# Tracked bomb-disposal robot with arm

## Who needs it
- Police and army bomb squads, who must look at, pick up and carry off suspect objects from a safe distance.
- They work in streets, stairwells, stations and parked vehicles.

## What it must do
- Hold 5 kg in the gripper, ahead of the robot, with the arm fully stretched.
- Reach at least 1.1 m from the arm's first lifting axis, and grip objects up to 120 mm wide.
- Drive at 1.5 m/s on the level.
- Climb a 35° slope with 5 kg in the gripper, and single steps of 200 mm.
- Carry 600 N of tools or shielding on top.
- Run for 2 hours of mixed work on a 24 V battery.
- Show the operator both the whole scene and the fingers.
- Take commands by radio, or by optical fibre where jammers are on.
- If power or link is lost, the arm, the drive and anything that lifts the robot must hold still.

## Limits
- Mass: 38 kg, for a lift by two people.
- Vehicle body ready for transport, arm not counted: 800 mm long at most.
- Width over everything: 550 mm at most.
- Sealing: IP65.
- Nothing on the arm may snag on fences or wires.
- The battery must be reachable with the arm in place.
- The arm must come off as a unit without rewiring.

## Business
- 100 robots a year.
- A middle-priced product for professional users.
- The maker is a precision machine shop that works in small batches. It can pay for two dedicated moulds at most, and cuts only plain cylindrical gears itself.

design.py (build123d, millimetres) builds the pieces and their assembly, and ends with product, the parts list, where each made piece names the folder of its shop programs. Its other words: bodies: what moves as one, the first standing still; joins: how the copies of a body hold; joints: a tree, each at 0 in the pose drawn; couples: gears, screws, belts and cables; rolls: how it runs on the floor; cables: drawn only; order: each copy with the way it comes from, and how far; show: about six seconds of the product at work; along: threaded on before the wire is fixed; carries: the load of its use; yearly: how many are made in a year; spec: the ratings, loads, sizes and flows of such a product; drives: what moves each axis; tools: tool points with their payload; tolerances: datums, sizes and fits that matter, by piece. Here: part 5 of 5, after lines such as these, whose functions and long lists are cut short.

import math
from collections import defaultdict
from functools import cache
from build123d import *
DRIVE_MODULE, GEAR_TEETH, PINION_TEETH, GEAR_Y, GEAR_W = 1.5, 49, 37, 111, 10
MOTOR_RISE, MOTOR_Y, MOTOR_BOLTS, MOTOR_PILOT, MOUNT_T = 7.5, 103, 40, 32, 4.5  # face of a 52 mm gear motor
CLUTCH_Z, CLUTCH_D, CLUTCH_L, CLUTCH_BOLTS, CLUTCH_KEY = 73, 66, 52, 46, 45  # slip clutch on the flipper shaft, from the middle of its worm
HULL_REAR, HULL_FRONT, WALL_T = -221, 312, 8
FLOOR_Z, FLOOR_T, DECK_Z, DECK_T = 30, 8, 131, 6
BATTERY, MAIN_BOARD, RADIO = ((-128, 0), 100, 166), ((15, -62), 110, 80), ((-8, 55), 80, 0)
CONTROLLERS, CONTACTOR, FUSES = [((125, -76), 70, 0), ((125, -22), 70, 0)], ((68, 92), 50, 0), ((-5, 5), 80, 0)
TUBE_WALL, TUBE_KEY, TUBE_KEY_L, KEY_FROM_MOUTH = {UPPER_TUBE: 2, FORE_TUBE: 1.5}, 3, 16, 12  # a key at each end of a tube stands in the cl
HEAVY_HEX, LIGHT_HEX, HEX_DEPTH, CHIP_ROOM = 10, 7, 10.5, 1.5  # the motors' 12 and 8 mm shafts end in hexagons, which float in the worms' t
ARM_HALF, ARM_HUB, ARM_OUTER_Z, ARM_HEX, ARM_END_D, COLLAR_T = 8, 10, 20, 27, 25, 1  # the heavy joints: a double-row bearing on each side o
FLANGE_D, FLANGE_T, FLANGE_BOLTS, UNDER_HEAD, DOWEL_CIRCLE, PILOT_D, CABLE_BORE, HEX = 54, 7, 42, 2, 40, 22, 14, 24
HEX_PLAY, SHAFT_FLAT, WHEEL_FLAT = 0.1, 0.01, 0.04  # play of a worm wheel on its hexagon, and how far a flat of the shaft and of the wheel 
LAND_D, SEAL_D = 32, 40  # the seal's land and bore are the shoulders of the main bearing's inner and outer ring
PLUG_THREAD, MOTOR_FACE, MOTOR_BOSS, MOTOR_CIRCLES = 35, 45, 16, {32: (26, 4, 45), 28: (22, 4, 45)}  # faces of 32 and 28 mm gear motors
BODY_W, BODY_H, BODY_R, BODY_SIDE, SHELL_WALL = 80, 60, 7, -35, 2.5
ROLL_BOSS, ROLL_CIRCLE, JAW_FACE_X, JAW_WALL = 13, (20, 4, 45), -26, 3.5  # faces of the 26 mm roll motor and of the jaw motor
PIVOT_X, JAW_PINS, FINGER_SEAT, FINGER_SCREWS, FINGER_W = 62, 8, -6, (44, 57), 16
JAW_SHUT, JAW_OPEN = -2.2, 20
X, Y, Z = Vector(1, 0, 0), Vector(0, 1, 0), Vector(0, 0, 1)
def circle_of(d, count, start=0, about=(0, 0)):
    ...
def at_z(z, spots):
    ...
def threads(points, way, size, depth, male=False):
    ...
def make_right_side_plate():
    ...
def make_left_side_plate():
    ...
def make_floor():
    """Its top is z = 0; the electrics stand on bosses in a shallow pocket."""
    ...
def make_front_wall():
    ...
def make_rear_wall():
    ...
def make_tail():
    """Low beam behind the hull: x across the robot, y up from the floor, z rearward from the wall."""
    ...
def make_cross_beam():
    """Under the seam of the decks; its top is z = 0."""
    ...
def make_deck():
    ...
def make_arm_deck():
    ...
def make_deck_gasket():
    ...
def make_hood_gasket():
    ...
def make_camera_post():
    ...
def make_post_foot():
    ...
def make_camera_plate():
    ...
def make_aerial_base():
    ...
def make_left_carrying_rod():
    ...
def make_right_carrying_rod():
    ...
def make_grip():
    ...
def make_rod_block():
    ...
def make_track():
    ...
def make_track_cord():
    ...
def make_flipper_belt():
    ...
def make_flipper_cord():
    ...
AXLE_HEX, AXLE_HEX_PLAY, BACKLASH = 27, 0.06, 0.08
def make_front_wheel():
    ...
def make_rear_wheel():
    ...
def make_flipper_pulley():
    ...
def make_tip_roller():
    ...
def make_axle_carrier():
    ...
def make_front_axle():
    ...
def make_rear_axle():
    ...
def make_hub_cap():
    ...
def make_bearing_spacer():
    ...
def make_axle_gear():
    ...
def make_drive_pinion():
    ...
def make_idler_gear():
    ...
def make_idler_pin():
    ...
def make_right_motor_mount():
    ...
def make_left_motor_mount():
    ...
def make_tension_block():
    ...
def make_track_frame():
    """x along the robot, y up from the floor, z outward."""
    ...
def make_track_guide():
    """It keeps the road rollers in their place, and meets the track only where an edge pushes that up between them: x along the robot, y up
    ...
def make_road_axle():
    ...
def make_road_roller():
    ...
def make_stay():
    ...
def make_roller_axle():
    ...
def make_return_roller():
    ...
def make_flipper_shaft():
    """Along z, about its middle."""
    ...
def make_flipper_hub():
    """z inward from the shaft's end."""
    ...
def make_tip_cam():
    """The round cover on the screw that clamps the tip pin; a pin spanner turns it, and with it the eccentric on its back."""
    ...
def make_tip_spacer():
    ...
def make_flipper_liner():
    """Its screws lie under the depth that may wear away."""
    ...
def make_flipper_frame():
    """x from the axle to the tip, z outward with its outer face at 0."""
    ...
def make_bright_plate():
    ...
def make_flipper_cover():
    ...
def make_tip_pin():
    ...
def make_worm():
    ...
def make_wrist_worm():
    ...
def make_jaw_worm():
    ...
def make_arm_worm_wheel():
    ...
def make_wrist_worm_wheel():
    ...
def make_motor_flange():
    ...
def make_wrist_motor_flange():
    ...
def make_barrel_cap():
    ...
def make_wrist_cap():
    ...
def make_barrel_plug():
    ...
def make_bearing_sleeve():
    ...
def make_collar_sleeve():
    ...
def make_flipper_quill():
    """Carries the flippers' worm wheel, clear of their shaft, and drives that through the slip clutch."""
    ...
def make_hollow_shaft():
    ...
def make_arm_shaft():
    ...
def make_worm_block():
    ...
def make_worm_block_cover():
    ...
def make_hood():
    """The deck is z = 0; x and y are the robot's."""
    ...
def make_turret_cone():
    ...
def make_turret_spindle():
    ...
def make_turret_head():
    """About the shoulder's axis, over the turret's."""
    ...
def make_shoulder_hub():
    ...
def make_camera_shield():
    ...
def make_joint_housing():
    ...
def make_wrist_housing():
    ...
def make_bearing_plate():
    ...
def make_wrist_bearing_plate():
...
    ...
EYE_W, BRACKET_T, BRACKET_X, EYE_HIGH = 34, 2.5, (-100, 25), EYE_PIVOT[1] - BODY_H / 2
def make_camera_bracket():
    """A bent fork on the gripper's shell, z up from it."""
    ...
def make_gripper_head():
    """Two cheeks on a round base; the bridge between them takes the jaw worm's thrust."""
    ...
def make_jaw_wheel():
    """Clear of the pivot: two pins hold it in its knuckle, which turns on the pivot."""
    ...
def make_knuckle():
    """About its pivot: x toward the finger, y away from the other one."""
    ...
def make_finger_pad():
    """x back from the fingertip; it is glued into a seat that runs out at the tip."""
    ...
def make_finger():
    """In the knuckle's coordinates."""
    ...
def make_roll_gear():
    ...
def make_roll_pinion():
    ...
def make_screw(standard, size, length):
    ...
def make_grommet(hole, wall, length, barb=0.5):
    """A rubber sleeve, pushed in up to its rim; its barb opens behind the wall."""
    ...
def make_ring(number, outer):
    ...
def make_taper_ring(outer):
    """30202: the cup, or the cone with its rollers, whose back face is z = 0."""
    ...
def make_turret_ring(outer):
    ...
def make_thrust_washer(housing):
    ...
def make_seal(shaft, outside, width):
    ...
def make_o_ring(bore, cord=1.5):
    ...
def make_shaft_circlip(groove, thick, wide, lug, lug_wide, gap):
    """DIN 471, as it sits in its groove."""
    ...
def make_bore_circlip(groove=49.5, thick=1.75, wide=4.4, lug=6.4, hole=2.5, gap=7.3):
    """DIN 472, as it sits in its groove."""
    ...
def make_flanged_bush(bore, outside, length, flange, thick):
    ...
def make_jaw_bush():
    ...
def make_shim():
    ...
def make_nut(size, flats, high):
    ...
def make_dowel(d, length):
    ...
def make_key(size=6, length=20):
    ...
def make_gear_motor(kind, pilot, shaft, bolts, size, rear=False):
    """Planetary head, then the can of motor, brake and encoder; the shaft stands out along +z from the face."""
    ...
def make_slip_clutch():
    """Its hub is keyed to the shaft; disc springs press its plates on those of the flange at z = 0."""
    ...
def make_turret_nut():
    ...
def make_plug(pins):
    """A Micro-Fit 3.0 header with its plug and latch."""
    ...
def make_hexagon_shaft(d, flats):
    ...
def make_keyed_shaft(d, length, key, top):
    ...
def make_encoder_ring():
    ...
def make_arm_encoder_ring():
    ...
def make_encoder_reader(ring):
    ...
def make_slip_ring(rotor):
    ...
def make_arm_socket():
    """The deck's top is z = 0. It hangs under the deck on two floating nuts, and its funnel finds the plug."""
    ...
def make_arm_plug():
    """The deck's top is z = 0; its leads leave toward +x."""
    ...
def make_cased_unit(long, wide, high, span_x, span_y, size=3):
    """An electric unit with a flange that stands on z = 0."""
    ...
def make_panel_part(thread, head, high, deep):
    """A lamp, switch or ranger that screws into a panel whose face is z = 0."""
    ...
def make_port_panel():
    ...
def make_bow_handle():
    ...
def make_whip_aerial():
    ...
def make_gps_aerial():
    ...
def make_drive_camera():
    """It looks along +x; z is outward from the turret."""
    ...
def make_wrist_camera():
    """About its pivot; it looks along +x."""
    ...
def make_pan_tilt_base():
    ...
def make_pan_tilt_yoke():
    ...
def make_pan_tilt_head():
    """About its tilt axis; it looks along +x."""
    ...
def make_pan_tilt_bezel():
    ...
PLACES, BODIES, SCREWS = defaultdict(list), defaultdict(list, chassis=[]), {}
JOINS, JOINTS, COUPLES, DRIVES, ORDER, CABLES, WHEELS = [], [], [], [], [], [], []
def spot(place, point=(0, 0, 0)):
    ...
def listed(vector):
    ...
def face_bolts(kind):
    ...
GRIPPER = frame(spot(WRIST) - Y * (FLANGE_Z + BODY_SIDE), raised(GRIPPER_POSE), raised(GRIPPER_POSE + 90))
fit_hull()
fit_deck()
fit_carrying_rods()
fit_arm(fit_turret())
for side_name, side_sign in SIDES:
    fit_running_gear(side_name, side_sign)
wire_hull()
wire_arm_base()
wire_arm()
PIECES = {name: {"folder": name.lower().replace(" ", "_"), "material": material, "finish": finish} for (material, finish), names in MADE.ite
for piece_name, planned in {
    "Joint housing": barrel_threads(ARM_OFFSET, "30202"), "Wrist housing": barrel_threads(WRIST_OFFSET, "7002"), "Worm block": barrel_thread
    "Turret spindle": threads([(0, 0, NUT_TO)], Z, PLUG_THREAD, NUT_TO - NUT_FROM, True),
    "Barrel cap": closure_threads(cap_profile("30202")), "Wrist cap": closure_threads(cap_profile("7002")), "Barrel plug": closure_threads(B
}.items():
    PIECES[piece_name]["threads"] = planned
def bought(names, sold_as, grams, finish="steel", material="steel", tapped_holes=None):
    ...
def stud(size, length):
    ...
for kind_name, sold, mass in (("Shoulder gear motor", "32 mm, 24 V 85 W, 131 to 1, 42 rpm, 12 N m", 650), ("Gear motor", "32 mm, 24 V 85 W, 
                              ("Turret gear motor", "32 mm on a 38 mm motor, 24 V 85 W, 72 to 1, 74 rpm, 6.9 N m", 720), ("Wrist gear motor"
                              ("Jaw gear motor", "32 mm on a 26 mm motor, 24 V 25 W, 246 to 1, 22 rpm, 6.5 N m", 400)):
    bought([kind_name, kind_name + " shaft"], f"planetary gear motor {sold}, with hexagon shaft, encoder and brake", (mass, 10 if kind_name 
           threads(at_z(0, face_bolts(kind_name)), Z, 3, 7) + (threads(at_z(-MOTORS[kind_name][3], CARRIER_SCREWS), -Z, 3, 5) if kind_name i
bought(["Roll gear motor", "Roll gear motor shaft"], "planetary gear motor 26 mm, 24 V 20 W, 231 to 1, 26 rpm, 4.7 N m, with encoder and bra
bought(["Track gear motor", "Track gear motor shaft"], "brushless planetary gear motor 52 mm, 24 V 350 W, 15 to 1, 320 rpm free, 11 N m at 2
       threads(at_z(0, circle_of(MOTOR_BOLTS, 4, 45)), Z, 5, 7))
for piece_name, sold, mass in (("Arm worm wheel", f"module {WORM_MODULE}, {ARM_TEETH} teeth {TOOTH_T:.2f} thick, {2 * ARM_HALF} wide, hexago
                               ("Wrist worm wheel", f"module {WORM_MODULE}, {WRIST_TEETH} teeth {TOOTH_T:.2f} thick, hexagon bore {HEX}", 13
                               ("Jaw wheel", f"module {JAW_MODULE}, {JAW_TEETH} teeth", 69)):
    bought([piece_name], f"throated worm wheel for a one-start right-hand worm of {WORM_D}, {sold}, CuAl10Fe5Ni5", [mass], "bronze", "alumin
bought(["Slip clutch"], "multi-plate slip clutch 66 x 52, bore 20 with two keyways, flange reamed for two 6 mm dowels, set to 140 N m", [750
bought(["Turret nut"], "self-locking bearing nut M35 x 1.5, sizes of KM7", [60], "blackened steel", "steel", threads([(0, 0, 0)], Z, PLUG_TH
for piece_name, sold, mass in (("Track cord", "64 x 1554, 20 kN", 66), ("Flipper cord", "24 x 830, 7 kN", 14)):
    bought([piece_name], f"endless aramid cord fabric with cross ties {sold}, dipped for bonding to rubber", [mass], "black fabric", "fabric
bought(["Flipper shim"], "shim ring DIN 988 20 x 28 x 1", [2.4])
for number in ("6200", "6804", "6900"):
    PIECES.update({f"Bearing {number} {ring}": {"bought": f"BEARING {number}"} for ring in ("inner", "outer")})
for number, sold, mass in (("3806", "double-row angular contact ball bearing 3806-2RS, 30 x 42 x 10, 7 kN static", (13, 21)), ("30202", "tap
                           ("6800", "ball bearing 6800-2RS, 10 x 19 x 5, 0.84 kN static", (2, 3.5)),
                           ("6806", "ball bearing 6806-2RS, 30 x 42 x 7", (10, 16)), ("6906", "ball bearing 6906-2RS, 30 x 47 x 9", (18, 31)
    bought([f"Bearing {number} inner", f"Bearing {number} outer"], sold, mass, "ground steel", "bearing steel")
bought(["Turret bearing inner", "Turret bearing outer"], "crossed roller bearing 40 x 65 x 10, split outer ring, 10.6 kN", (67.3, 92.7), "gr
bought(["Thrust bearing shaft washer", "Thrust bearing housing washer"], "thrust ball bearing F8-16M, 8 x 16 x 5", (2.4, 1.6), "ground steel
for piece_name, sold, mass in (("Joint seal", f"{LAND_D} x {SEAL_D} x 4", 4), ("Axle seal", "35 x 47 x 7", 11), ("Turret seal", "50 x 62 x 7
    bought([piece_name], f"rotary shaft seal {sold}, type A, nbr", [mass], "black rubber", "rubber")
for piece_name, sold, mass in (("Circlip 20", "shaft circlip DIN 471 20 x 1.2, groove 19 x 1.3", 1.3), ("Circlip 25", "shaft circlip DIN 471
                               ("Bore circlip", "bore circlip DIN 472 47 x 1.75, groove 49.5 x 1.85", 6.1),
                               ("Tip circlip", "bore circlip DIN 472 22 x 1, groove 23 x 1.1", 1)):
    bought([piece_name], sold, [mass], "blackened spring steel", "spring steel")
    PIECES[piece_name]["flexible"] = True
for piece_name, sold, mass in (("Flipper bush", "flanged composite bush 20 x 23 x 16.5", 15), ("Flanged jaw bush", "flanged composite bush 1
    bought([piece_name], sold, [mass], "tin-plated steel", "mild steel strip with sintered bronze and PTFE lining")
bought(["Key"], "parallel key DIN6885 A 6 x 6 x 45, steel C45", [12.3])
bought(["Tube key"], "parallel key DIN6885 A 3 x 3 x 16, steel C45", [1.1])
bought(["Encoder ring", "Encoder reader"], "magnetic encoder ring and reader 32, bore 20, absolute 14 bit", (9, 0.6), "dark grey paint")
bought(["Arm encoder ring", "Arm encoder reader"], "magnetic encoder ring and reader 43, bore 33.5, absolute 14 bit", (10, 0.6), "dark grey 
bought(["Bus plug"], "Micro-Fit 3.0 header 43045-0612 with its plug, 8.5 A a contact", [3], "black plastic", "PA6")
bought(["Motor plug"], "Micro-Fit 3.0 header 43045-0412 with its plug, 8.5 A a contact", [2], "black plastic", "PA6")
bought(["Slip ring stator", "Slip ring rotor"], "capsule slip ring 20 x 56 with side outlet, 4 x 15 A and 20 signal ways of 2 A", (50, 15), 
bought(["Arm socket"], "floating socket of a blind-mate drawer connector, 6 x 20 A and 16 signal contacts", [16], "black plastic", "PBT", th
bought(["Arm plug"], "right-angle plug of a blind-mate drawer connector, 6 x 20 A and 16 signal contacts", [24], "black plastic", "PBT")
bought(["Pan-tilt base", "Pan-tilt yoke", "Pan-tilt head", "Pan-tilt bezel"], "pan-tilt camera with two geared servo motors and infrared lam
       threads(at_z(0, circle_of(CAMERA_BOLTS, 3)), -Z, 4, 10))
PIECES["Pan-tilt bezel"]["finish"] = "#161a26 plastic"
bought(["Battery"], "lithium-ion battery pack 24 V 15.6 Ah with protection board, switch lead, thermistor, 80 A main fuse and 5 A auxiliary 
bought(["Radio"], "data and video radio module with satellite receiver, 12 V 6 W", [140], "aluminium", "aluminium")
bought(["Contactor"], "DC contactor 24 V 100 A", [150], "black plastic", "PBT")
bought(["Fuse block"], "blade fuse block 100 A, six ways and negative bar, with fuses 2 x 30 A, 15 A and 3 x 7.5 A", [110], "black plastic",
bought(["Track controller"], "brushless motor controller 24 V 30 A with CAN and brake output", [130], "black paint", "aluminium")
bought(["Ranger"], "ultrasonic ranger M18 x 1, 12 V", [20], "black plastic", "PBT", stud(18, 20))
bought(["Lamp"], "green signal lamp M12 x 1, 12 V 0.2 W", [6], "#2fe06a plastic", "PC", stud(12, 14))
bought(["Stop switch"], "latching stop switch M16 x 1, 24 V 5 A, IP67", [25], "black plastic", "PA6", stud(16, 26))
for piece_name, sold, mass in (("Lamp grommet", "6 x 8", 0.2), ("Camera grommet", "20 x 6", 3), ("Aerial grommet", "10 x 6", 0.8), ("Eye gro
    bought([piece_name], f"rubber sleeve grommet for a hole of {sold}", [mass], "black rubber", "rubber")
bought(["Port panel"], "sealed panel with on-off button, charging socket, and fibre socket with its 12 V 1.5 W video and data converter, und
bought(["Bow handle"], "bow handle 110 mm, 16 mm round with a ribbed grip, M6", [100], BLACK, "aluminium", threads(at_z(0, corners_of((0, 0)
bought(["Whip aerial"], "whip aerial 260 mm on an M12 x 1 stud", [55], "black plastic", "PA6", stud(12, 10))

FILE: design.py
bought(["GPS aerial"], "satellite aerial on a 230 mm rod with an M12 x 1 stud", [70], "black plastic", "PA6", stud(12, 10))
bought(["Driving camera"], "colour night-vision camera 9 to 30 V 2 W, IP67", [110], "black paint", "aluminium")
bought(["Wrist camera"], "miniature colour camera with lamp 9 to 30 V 1.5 W, IP67", [50], "black paint", "aluminium", [t for s in (-1, 1) for t in threads([Y * s * EYE_W / 2], Y * s, 3, 6)])
PIECES.update({"Joint O-ring": {"bought": "ORING 59x1.5"}, "Wrist O-ring": {"bought": "ORING 50x1.5"}, "Shaft O-ring": {"bought": "ORING 20x1.8"}})
PIECES.update({name: {"bought": "ISO2338 " + size} for name, size in (("Dowel 4", "4x22"), ("Lid dowel", "4x10"), ("Floor dowel", "4x12"), ("Rod dowel", "4x18"), ("Dowel 6", "6x36"), ("Short dowel 6", "6x14"))})
PIECES["Nut M4"] = {"bought": "ISO4032 M4", "finish": "stainless steel"}
# Every metric screw has a locking coat on its thread, which also seals the tapped holes that reach into the hull
PIECES.update({name: {"bought": f"{standard} {name.split()[-1]}", "finish": "blackened steel" if standard == "ISO10642" or size == 8 else "stainless steel"} for name, (standard, size, _) in SCREWS.items()})


def close_hexagon(flats, place, z=0):
    """The six flats of a hexagon, each within place of where it is drawn."""
    return {"features": [{"at": listed(p), "place": place} for p in at_z(z, circle_of(flats, 6, 30))]}


TOLERANCES = {
    "Arm worm wheel": close_hexagon(ARM_HEX, WHEEL_FLAT),
    "Wrist worm wheel": close_hexagon(HEX, WHEEL_FLAT),
    **{name: close_hexagon(ARM_HEX - HEX_PLAY, SHAFT_FLAT) for name in ("Arm shaft", "Flipper quill", "Turret spindle")},
    "Hollow shaft": close_hexagon(HEX - HEX_PLAY, SHAFT_FLAT),
    "Front axle": close_hexagon(AXLE_HEX - AXLE_HEX_PLAY, SHAFT_FLAT, GEAR_W / 2),
}


def copies(piece, shape):
    return [place * shape for place in PLACES[piece]]


if __name__ == "__main__":
    assembly = Compound(children=[
        *copies("Worm block", make_worm_block()),  # Worm block
        *copies("Flipper shaft", make_flipper_shaft()),  # Flipper shaft
        *copies("Flipper quill", make_flipper_quill()),  # Flipper quill
        *copies("Bearing sleeve", make_bearing_sleeve()),  # Bearing sleeve
        *copies("Worm", make_worm()),  # Worm
        *copies("Motor flange", make_motor_flange()),  # Motor flange
        *copies("Barrel plug", make_barrel_plug()),  # Barrel plug
        *copies("Worm block cover", make_worm_block_cover()),  # Worm block cover
        *copies("Left side plate", make_left_side_plate()),  # Left side plate
        *copies("Axle carrier", make_axle_carrier()),  # Axle carrier
        *copies("Front axle", make_front_axle()),  # Front axle
        *copies("Axle gear", make_axle_gear()),  # Axle gear
        *copies("Bearing spacer", make_bearing_spacer()),  # Bearing spacer
        *copies("Drive pinion", make_drive_pinion()),  # Drive pinion
        *copies("Idler gear", make_idler_gear()),  # Idler gear
        *copies("Idler pin", make_idler_pin()),  # Idler pin
        *copies("Left motor mount", make_left_motor_mount()),  # Left motor mount
        *copies("Roller axle", make_roller_axle()),  # Roller axle
        *copies("Right side plate", make_right_side_plate()),  # Right side plate
        *copies("Right motor mount", make_right_motor_mount()),  # Right motor mount
        *copies("Floor", make_floor()),  # Floor
        *copies("Front wall", make_front_wall()),  # Front wall
        *copies("Rear wall", make_rear_wall()),  # Rear wall
        *copies("Main board", make_main_board()),  # Main board
        *copies("Driver board", make_driver_board()),  # Driver board
        *copies("Cross beam", make_cross_beam()),  # Cross beam
        *copies("Tail", make_tail()),  # Tail
        *copies("Deck", make_deck()),  # Deck
        *copies("Post foot", make_post_foot()),  # Post foot
        *copies("Camera plate", make_camera_plate()),  # Camera plate
        *copies("Camera post", make_camera_post()),  # Camera post
        *copies("Aerial base", make_aerial_base()),  # Aerial base
        *copies("Deck gasket", make_deck_gasket()),  # Deck gasket
        *copies("Arm deck", make_arm_deck()),  # Arm deck
        *copies("Hood", make_hood()),  # Hood
        *copies("Turret cone", make_turret_cone()),  # Turret cone
        *copies("Turret spindle", make_turret_spindle()),  # Turret spindle
        *copies("Arm worm wheel", make_arm_worm_wheel()),  # Arm worm wheel
        *copies("Turret head", make_turret_head()),  # Turret head
        *copies("Hood gasket", make_hood_gasket()),  # Hood gasket
        *copies("Camera shield", make_camera_shield()),  # Camera shield
        *copies("Shoulder hub", make_shoulder_hub()),  # Shoulder hub
        *copies("Joint housing", make_joint_housing()),  # Joint housing
        *copies("Hollow shaft", make_hollow_shaft()),  # Hollow shaft
        *copies("Arm shaft", make_arm_shaft()),  # Arm shaft
        *copies("Collar sleeve", make_collar_sleeve()),  # Collar sleeve
        *copies("Board carrier", make_board_carrier()),  # Board carrier
        *copies("Barrel cap", make_barrel_cap()),  # Barrel cap
        *copies("Bearing plate", make_bearing_plate()),  # Bearing plate
        *copies("Joint lid", make_joint_lid()),  # Joint lid
        *copies("Upper tube", make_upper_tube()),  # Upper tube
        *copies("Forearm root", make_forearm_root()),  # Forearm root
        *copies("Forearm tube", make_forearm_tube()),  # Forearm tube
        *copies("Wrist housing", make_wrist_housing()),  # Wrist housing
        *copies("Wrist motor flange", make_wrist_motor_flange()),  # Wrist motor flange
        *copies("Wrist worm wheel", make_wrist_worm_wheel()),  # Wrist worm wheel
        *copies("Wrist worm", make_wrist_worm()),  # Wrist worm
        *copies("Wrist cap", make_wrist_cap()),  # Wrist cap
        *copies("Wrist bearing plate", make_wrist_bearing_plate()),  # Wrist bearing plate
        *copies("Wrist lid", make_wrist_lid()),  # Wrist lid
        *copies("Gripper case", make_gripper_case()),  # Gripper case
        *copies("Motor block", make_motor_block()),  # Motor block
        *copies("Gripper head", make_gripper_head()),  # Gripper head
        *copies("Roll gear", make_roll_gear()),  # Roll gear
        *copies("Jaw worm", make_jaw_worm()),  # Jaw worm
        *copies("Knuckle", make_knuckle()),  # Knuckle
        *copies("Jaw wheel", make_jaw_wheel()),  # Jaw wheel
        *copies("Finger", make_finger()),  # Finger
        *copies("Finger pad", make_finger_pad()),  # Finger pad
        *copies("Roll pinion", make_roll_pinion()),  # Roll pinion
        *copies("Gripper cap", make_gripper_cap()),  # Gripper cap
        *copies("Gripper board", make_gripper_board()),  # Gripper board
        *copies("Gripper shell", make_gripper_shell()),  # Gripper shell
        *copies("Camera bracket", make_camera_bracket()),  # Camera bracket
        *copies("Left carrying rod", make_left_carrying_rod()),  # Left carrying rod
        *copies("Rod block", make_rod_block()),  # Rod block
        *copies("Grip", make_grip()),  # Grip
        *copies("Right carrying rod", make_right_carrying_rod()),  # Right carrying rod
        *copies("Rear axle", make_rear_axle()),  # Rear axle
        *copies("Rear wheel", make_rear_wheel()),  # Rear wheel
        *copies("Tension block", make_tension_block()),  # Tension block
        *copies("Front wheel", make_front_wheel()),  # Front wheel
        *copies("Flipper pulley", make_flipper_pulley()),  # Flipper pulley
        *copies("Hub cap", make_hub_cap()),  # Hub cap
        *copies("Track guide", make_track_guide()),  # Track guide
        *copies("Stay", make_stay()),  # Stay
        *copies("Return roller", make_return_roller()),  # Return roller
        *copies("Road roller", make_road_roller()),  # Road roller
        *copies("Road axle", make_road_axle()),  # Road axle
        *copies("Track", make_track()),  # Track
        *copies("Track frame", make_track_frame()),  # Track frame
        *copies("Flipper frame", make_flipper_frame()),  # Flipper frame
        *copies("Flipper hub", make_flipper_hub()),  # Flipper hub
        *copies("Flipper liner", make_flipper_liner()),  # Flipper liner
        *copies("Tip roller", make_tip_roller()),  # Tip roller
        *copies("Tip pin", make_tip_pin()),  # Tip pin
        *copies("Tip spacer", make_tip_spacer()),  # Tip spacer
        *copies("Tip cam", make_tip_cam()),  # Tip cam
        *copies("Bright plate", make_bright_plate()),  # Bright plate
        *copies("Flipper belt", make_flipper_belt()),  # Flipper belt
        *copies("Flipper cover", make_flipper_cover()),  # Flipper cover
        *copies("Track cord", make_track_cord()),  # Track cord
        *copies("Flipper cord", make_flipper_cord()),  # Flipper cord
        *copies("Flipper shim", make_shim()),  # Flipper shim
        *copies("Slip clutch", make_slip_clutch()),  # Slip clutch
        *copies("Turret nut", make_turret_nut()),  # Turret nut
        *copies("Key", make_key(6, CLUTCH_KEY)),  # Key
        *copies("Encoder ring", make_encoder_ring()),  # Encoder ring
        *copies("Encoder reader", make_encoder_reader(32)),  # Encoder reader
        *copies("Arm encoder ring", make_arm_encoder_ring()),  # Arm encoder ring
        *copies("Arm encoder reader", make_encoder_reader(43)),  # Arm encoder reader
        *copies("Bus plug", make_plug(6)),  # Bus plug
        *copies("Motor plug", make_plug(4)),  # Motor plug
        *copies("Gear motor", make_gear_motor("Gear motor", MOTOR_BOSS, 12, face_bolts("Gear motor"), 3, True)),  # Gear motor
        *copies("Gear motor shaft", make_hexagon_shaft(12, HEAVY_HEX)),  # Gear motor shaft
        *copies("Bearing 7002 inner", make_ring("7002", False)),  # Bearing 7002 inner
        *copies("Bearing 7002 outer", make_ring("7002", True)),  # Bearing 7002 outer
        *copies("Bearing 30202 inner", make_taper_ring(False)),  # Bearing 30202 inner
        *copies("Bearing 30202 outer", make_taper_ring(True)),  # Bearing 30202 outer
        *copies("Bearing 6804 inner", make_ring("6804", False)),  # Bearing 6804 inner
        *copies("Bearing 6804 outer", make_ring("6804", True)),  # Bearing 6804 outer
        *copies("Bearing 6800 inner", make_ring("6800", False)),  # Bearing 6800 inner
        *copies("Bearing 6800 outer", make_ring("6800", True)),  # Bearing 6800 outer
        *copies("Bearing 6906 inner", make_ring("6906", False)),  # Bearing 6906 inner
        *copies("Bearing 6906 outer", make_ring("6906", True)),  # Bearing 6906 outer
        *copies("Bearing 6200 inner", make_ring("6200", False)),  # Bearing 6200 inner
        *copies("Bearing 6200 outer", make_ring("6200", True)),  # Bearing 6200 outer
        *copies("Bearing 3806 inner", make_ring("3806", False)),  # Bearing 3806 inner
        *copies("Bearing 3806 outer", make_ring("3806", True)),  # Bearing 3806 outer
        *copies("Shaft O-ring", make_o_ring(20, 1.8)),  # Shaft O-ring
        *copies("Flipper bush", make_flanged_bush(20.04, 23, 15, 30, 1.5)),  # Flipper bush
        *copies("Bore circlip", make_bore_circlip()),  # Bore circlip
        *copies("Axle seal", make_seal(35, 47, 7)),  # Axle seal
        *copies("Track gear motor", make_gear_motor("Track gear motor", MOTOR_PILOT, 12, circle_of(MOTOR_BOLTS, 4, 45), 5)),  # Track gear motor
        *copies("Track gear motor shaft", make_keyed_shaft(12, 18, 4, 7.5)),  # Track gear motor shaft
        *copies("Circlip 25", make_shaft_circlip(23.9, 1.2, 3, 4.4, 4, 4.2)),  # Circlip 25
        *copies("Ranger", make_panel_part(18, 23, 2.5, 20)),  # Ranger
        *copies("Lamp grommet", make_grommet(6, 0.8, WALL_T)),  # Lamp grommet
        *copies("Battery", make_cased_unit(140, 150, 66, *BATTERY[1:], 4)),  # Battery
        *copies("Radio", make_cased_unit(70, 55, 22, *RADIO[1:])),  # Radio
        *copies("Contactor", make_cased_unit(40, 36, 48, *CONTACTOR[1:])),  # Contactor
        *copies("Fuse block", make_cased_unit(70, 36, 30, *FUSES[1:])),  # Fuse block
        *copies("Track controller", make_cased_unit(60, 50, 24, *CONTROLLERS[0][1:])),  # Track controller
        *copies("Lamp", make_panel_part(12, 16, 5, 14)),  # Lamp
        *copies("Pan-tilt base", make_pan_tilt_base()),  # Pan-tilt base
        *copies("Pan-tilt yoke", make_pan_tilt_yoke()),  # Pan-tilt yoke
        *copies("Pan-tilt head", make_pan_tilt_head()),  # Pan-tilt head
        *copies("Pan-tilt bezel", make_pan_tilt_bezel()),  # Pan-tilt bezel
        *copies("Camera grommet", make_grommet(20, 8, DECK_T)),  # Camera grommet
        *copies("Aerial grommet", make_grommet(10, 3.75, DECK_T)),  # Aerial grommet
        *copies("Bow handle", make_bow_handle()),  # Bow handle
        *copies("Stop switch", make_panel_part(16, 22, 17, 26)),  # Stop switch
        *copies("Port panel", make_port_panel()),  # Port panel
        *copies("Whip aerial", make_whip_aerial()),  # Whip aerial
        *copies("GPS aerial", make_gps_aerial()),  # GPS aerial
        *copies("Turret bearing inner", make_turret_ring(False)),  # Turret bearing inner
        *copies("Turret bearing outer", make_turret_ring(True)),  # Turret bearing outer
        *copies("Turret seal", make_seal(50, 62, 7)),  # Turret seal
        *copies("Turret gear motor", make_gear_motor("Turret gear motor", MOTOR_BOSS, 12, face_bolts("Turret gear motor"), 3)),  # Turret gear motor
        *copies("Turret gear motor shaft", make_hexagon_shaft(12, HEAVY_HEX)),  # Turret gear motor shaft
        *copies("Slip ring stator", make_slip_ring(False)),  # Slip ring stator
        *copies("Slip ring rotor", make_slip_ring(True)),  # Slip ring rotor
        *copies("Arm socket", make_arm_socket()),  # Arm socket
        *copies("Arm plug", make_arm_plug()),  # Arm plug
        *copies("Short dowel 6", make_dowel(6, 14)),  # Short dowel 6
        *copies("Driving camera", make_drive_camera()),  # Driving camera
        *copies("Dowel 6", make_dowel(6, 36)),  # Dowel 6
        *copies("Shoulder gear motor", make_gear_motor("Shoulder gear motor", MOTOR_BOSS, 12, face_bolts("Shoulder gear motor"), 3)),  # Shoulder gear motor
        *copies("Shoulder gear motor shaft", make_hexagon_shaft(12, HEAVY_HEX)),  # Shoulder gear motor shaft
        *copies("Bearing 6806 inner", make_ring("6806", False)),  # Bearing 6806 inner
        *copies("Bearing 6806 outer", make_ring("6806", True)),  # Bearing 6806 outer
        *copies("Joint seal", make_seal(LAND_D, SEAL_D, 4)),  # Joint seal
        *copies("Joint O-ring", make_o_ring(59)),  # Joint O-ring
        *copies("Circlip 20", make_shaft_circlip(19, 1.2, 2.6, 4, 4, 3.6)),  # Circlip 20
        *copies("Tube key", make_key(TUBE_KEY, TUBE_KEY_L)),  # Tube key
        *copies("Wrist gear motor", make_gear_motor("Wrist gear motor", MOTOR_BOSS, 8, face_bolts("Wrist gear motor"), 3, True)),  # Wrist gear motor
        *copies("Wrist gear motor shaft", make_hexagon_shaft(8, LIGHT_HEX)),  # Wrist gear motor shaft
        *copies("Wrist O-ring", make_o_ring(50)),  # Wrist O-ring
        *copies("Thrust bearing shaft washer", make_thrust_washer(False)),  # Thrust bearing shaft washer
        *copies("Thrust bearing housing washer", make_thrust_washer(True)),  # Thrust bearing housing washer

        *copies("Flanged jaw bush", make_flanged_bush(12, 14, 11, 20, 1)),  # Flanged jaw bush
        *copies("Jaw bush", make_jaw_bush()),  # Jaw bush
        *copies("Jaw seal", make_seal(14, 22, 4)),  # Jaw seal
        *copies("Dowel 4", make_dowel(4, 22)),  # Dowel 4
        *copies("Jaw gear motor", make_gear_motor("Jaw gear motor", MOTOR_BOSS, 8, face_bolts("Jaw gear motor"), 3)),  # Jaw gear motor
        *copies("Jaw gear motor shaft", make_hexagon_shaft(8, LIGHT_HEX)),  # Jaw gear motor shaft
        *copies("Roll gear motor", make_gear_motor("Roll gear motor", ROLL_BOSS, 8, circle_of(*ROLL_CIRCLE), 3)),  # Roll gear motor
        *copies("Roll gear motor shaft", make_keyed_shaft(8, 17, 2, 4.8)),  # Roll gear motor shaft
        *copies("Eye grommet", make_grommet(5, 1.4, BRACKET_T + SHELL_WALL)),  # Eye grommet
        *copies("Wrist camera", make_wrist_camera()),  # Wrist camera
        *copies("Rod dowel", make_dowel(4, 18)),  # Rod dowel
        *copies("Lid dowel", make_dowel(4, 10)),  # Lid dowel
        *copies("Floor dowel", make_dowel(4, 12)),  # Floor dowel
        *copies("Bearing 6900 inner", make_ring("6900", False)),  # Bearing 6900 inner
        *copies("Bearing 6900 outer", make_ring("6900", True)),  # Bearing 6900 outer
        *copies("Tip circlip", make_bore_circlip(23, 1, 2.5, 4.2, 2, 5.1)),  # Tip circlip
        *copies("Button screw M3x10", make_screw("ISO7380", 3, 10)),  # Button screw M3x10
        *copies("Button screw M3x6", make_screw("ISO7380", 3, 6)),  # Button screw M3x6
        *copies("Button screw M4x8", make_screw("ISO7380", 4, 8)),  # Button screw M4x8
        *copies("Button screw M5x10", make_screw("ISO7380", 5, 10)),  # Button screw M5x10
        *copies("Button screw M5x12", make_screw("ISO7380", 5, 12)),  # Button screw M5x12
        *copies("Button screw M5x16", make_screw("ISO7380", 5, 16)),  # Button screw M5x16
        *copies("Button screw M5x45", make_screw("ISO7380", 5, 45)),  # Button screw M5x45
        *copies("Button screw M5x50", make_screw("ISO7380", 5, 50)),  # Button screw M5x50
        *copies("Button screw M6x16", make_screw("ISO7380", 6, 16)),  # Button screw M6x16
        *copies("Button screw M8x16", make_screw("ISO7380", 8, 16)),  # Button screw M8x16
        *copies("Cap screw M3x16", make_screw("ISO4762", 3, 16)),  # Cap screw M3x16
        *copies("Cap screw M3x6", make_screw("ISO4762", 3, 6)),  # Cap screw M3x6
        *copies("Cap screw M3x8", make_screw("ISO4762", 3, 8)),  # Cap screw M3x8
        *copies("Cap screw M3x10", make_screw("ISO4762", 3, 10)),  # Cap screw M3x10
        *copies("Cap screw M4x10", make_screw("ISO4762", 4, 10)),  # Cap screw M4x10
        *copies("Cap screw M4x12", make_screw("ISO4762", 4, 12)),  # Cap screw M4x12
        *copies("Cap screw M4x25", make_screw("ISO4762", 4, 25)),  # Cap screw M4x25
        *copies("Cap screw M5x10", make_screw("ISO4762", 5, 10)),  # Cap screw M5x10
        *copies("Cap screw M5x12", make_screw("ISO4762", 5, 12)),  # Cap screw M5x12
        *copies("Cap screw M5x16", make_screw("ISO4762", 5, 16)),  # Cap screw M5x16
        *copies("Cap screw M5x20", make_screw("ISO4762", 5, 20)),  # Cap screw M5x20
        *copies("Cap screw M5x25", make_screw("ISO4762", 5, 25)),  # Cap screw M5x25
        *copies("Cap screw M5x30", make_screw("ISO4762", 5, 30)),  # Cap screw M5x30
        *copies("Cap screw M5x45", make_screw("ISO4762", 5, 45)),  # Cap screw M5x45
        *copies("Cap screw M5x80", make_screw("ISO4762", 5, 80)),  # Cap screw M5x80
        *copies("Countersunk screw M3x8", make_screw("ISO10642", 3, 8)),  # Countersunk screw M3x8
        *copies("Countersunk screw M3x10", make_screw("ISO10642", 3, 10)),  # Countersunk screw M3x10
        *copies("Countersunk screw M4x12", make_screw("ISO10642", 4, 12)),  # Countersunk screw M4x12
        *copies("Countersunk screw M4x16", make_screw("ISO10642", 4, 16)),  # Countersunk screw M4x16
        *copies("Countersunk screw M4x20", make_screw("ISO10642", 4, 20)),  # Countersunk screw M4x20
        *copies("Countersunk screw M4x40", make_screw("ISO10642", 4, 40)),  # Countersunk screw M4x40
        *copies("Countersunk screw M5x12", make_screw("ISO10642", 5, 12)),  # Countersunk screw M5x12
        *copies("Countersunk screw M5x20", make_screw("ISO10642", 5, 20)),  # Countersunk screw M5x20
        *copies("Set screw M4x6", make_screw("ISO4026", 4, 6)),  # Set screw M4x6
        *copies("Set screw M4x10", make_screw("ISO4026", 4, 10)),  # Set screw M4x10
        *copies("Set screw M5x8", make_screw("ISO4026", 5, 8)),  # Set screw M5x8
        *copies("Nut M4", make_nut(4, 7, 3.2)),  # Nut M4
        *copies("Tapping screw 2.2x6.5", make_screw("TAPPING", 2.2, 6.5)),  # Tapping screw 2.2x6.5
    ])

product = {
    "name": "Tracked EOD robot with arm",
    "yearly": 100,
    "pieces": PIECES,
    "bodies": dict(BODIES),
    "joins": JOINS,
    "joints": JOINTS,
    "couples": COUPLES,
    "drives": DRIVES,
    "tools": [{"on": "Finger-1", "at": listed(spot(GRIPPER, (PIVOT_X + 131, 0, 0))), "payload_kg": 5}],
    "rolls": {"along": [1, 0, 0], "wheels": WHEELS},
    "cables": CABLES,
    "order": ORDER,
    "tolerances": TOLERANCES,
    "carries": [{"on": ["Deck-1"], "newtons": 600}],
    # IP65 holds for hull, turret and joints, and for the tubes' slits and the gripper's shell once sealant is in them; the jaw's worm and wheels run open, in grease
    "spec": {"grams": 38000, "volts": 24, "ip": 65, "run_hours": 2},
    "show": [
        {"move": {"roll": 250, "flippers": 60, "camera pan": 40}, "seconds": 1.2},
        {"move": {"flippers": 0, "shoulder": -65, "elbow": 10, "wrist": 10, "jaw": JAW_OPEN, "camera pan": 0, "camera tilt": -12}, "seconds": 1.6},
        {"move": {"jaw": 0}, "seconds": 0.6},
        {"move": {"shoulder": -20, "elbow": 45, "wrist": -50, "turret": 50, "wrist roll": 90, "camera pan": 40, "camera tilt": 30}, "seconds": 1.6},
        {"move": {"jaw": JAW_OPEN}, "seconds": 0.5},
        {"move": {"shoulder": 0, "elbow": 0, "wrist": 0, "turret": 0, "wrist roll": 0, "jaw": 0, "camera pan": 0, "camera tilt": 0}, "seconds": 1.2},
    ],
}
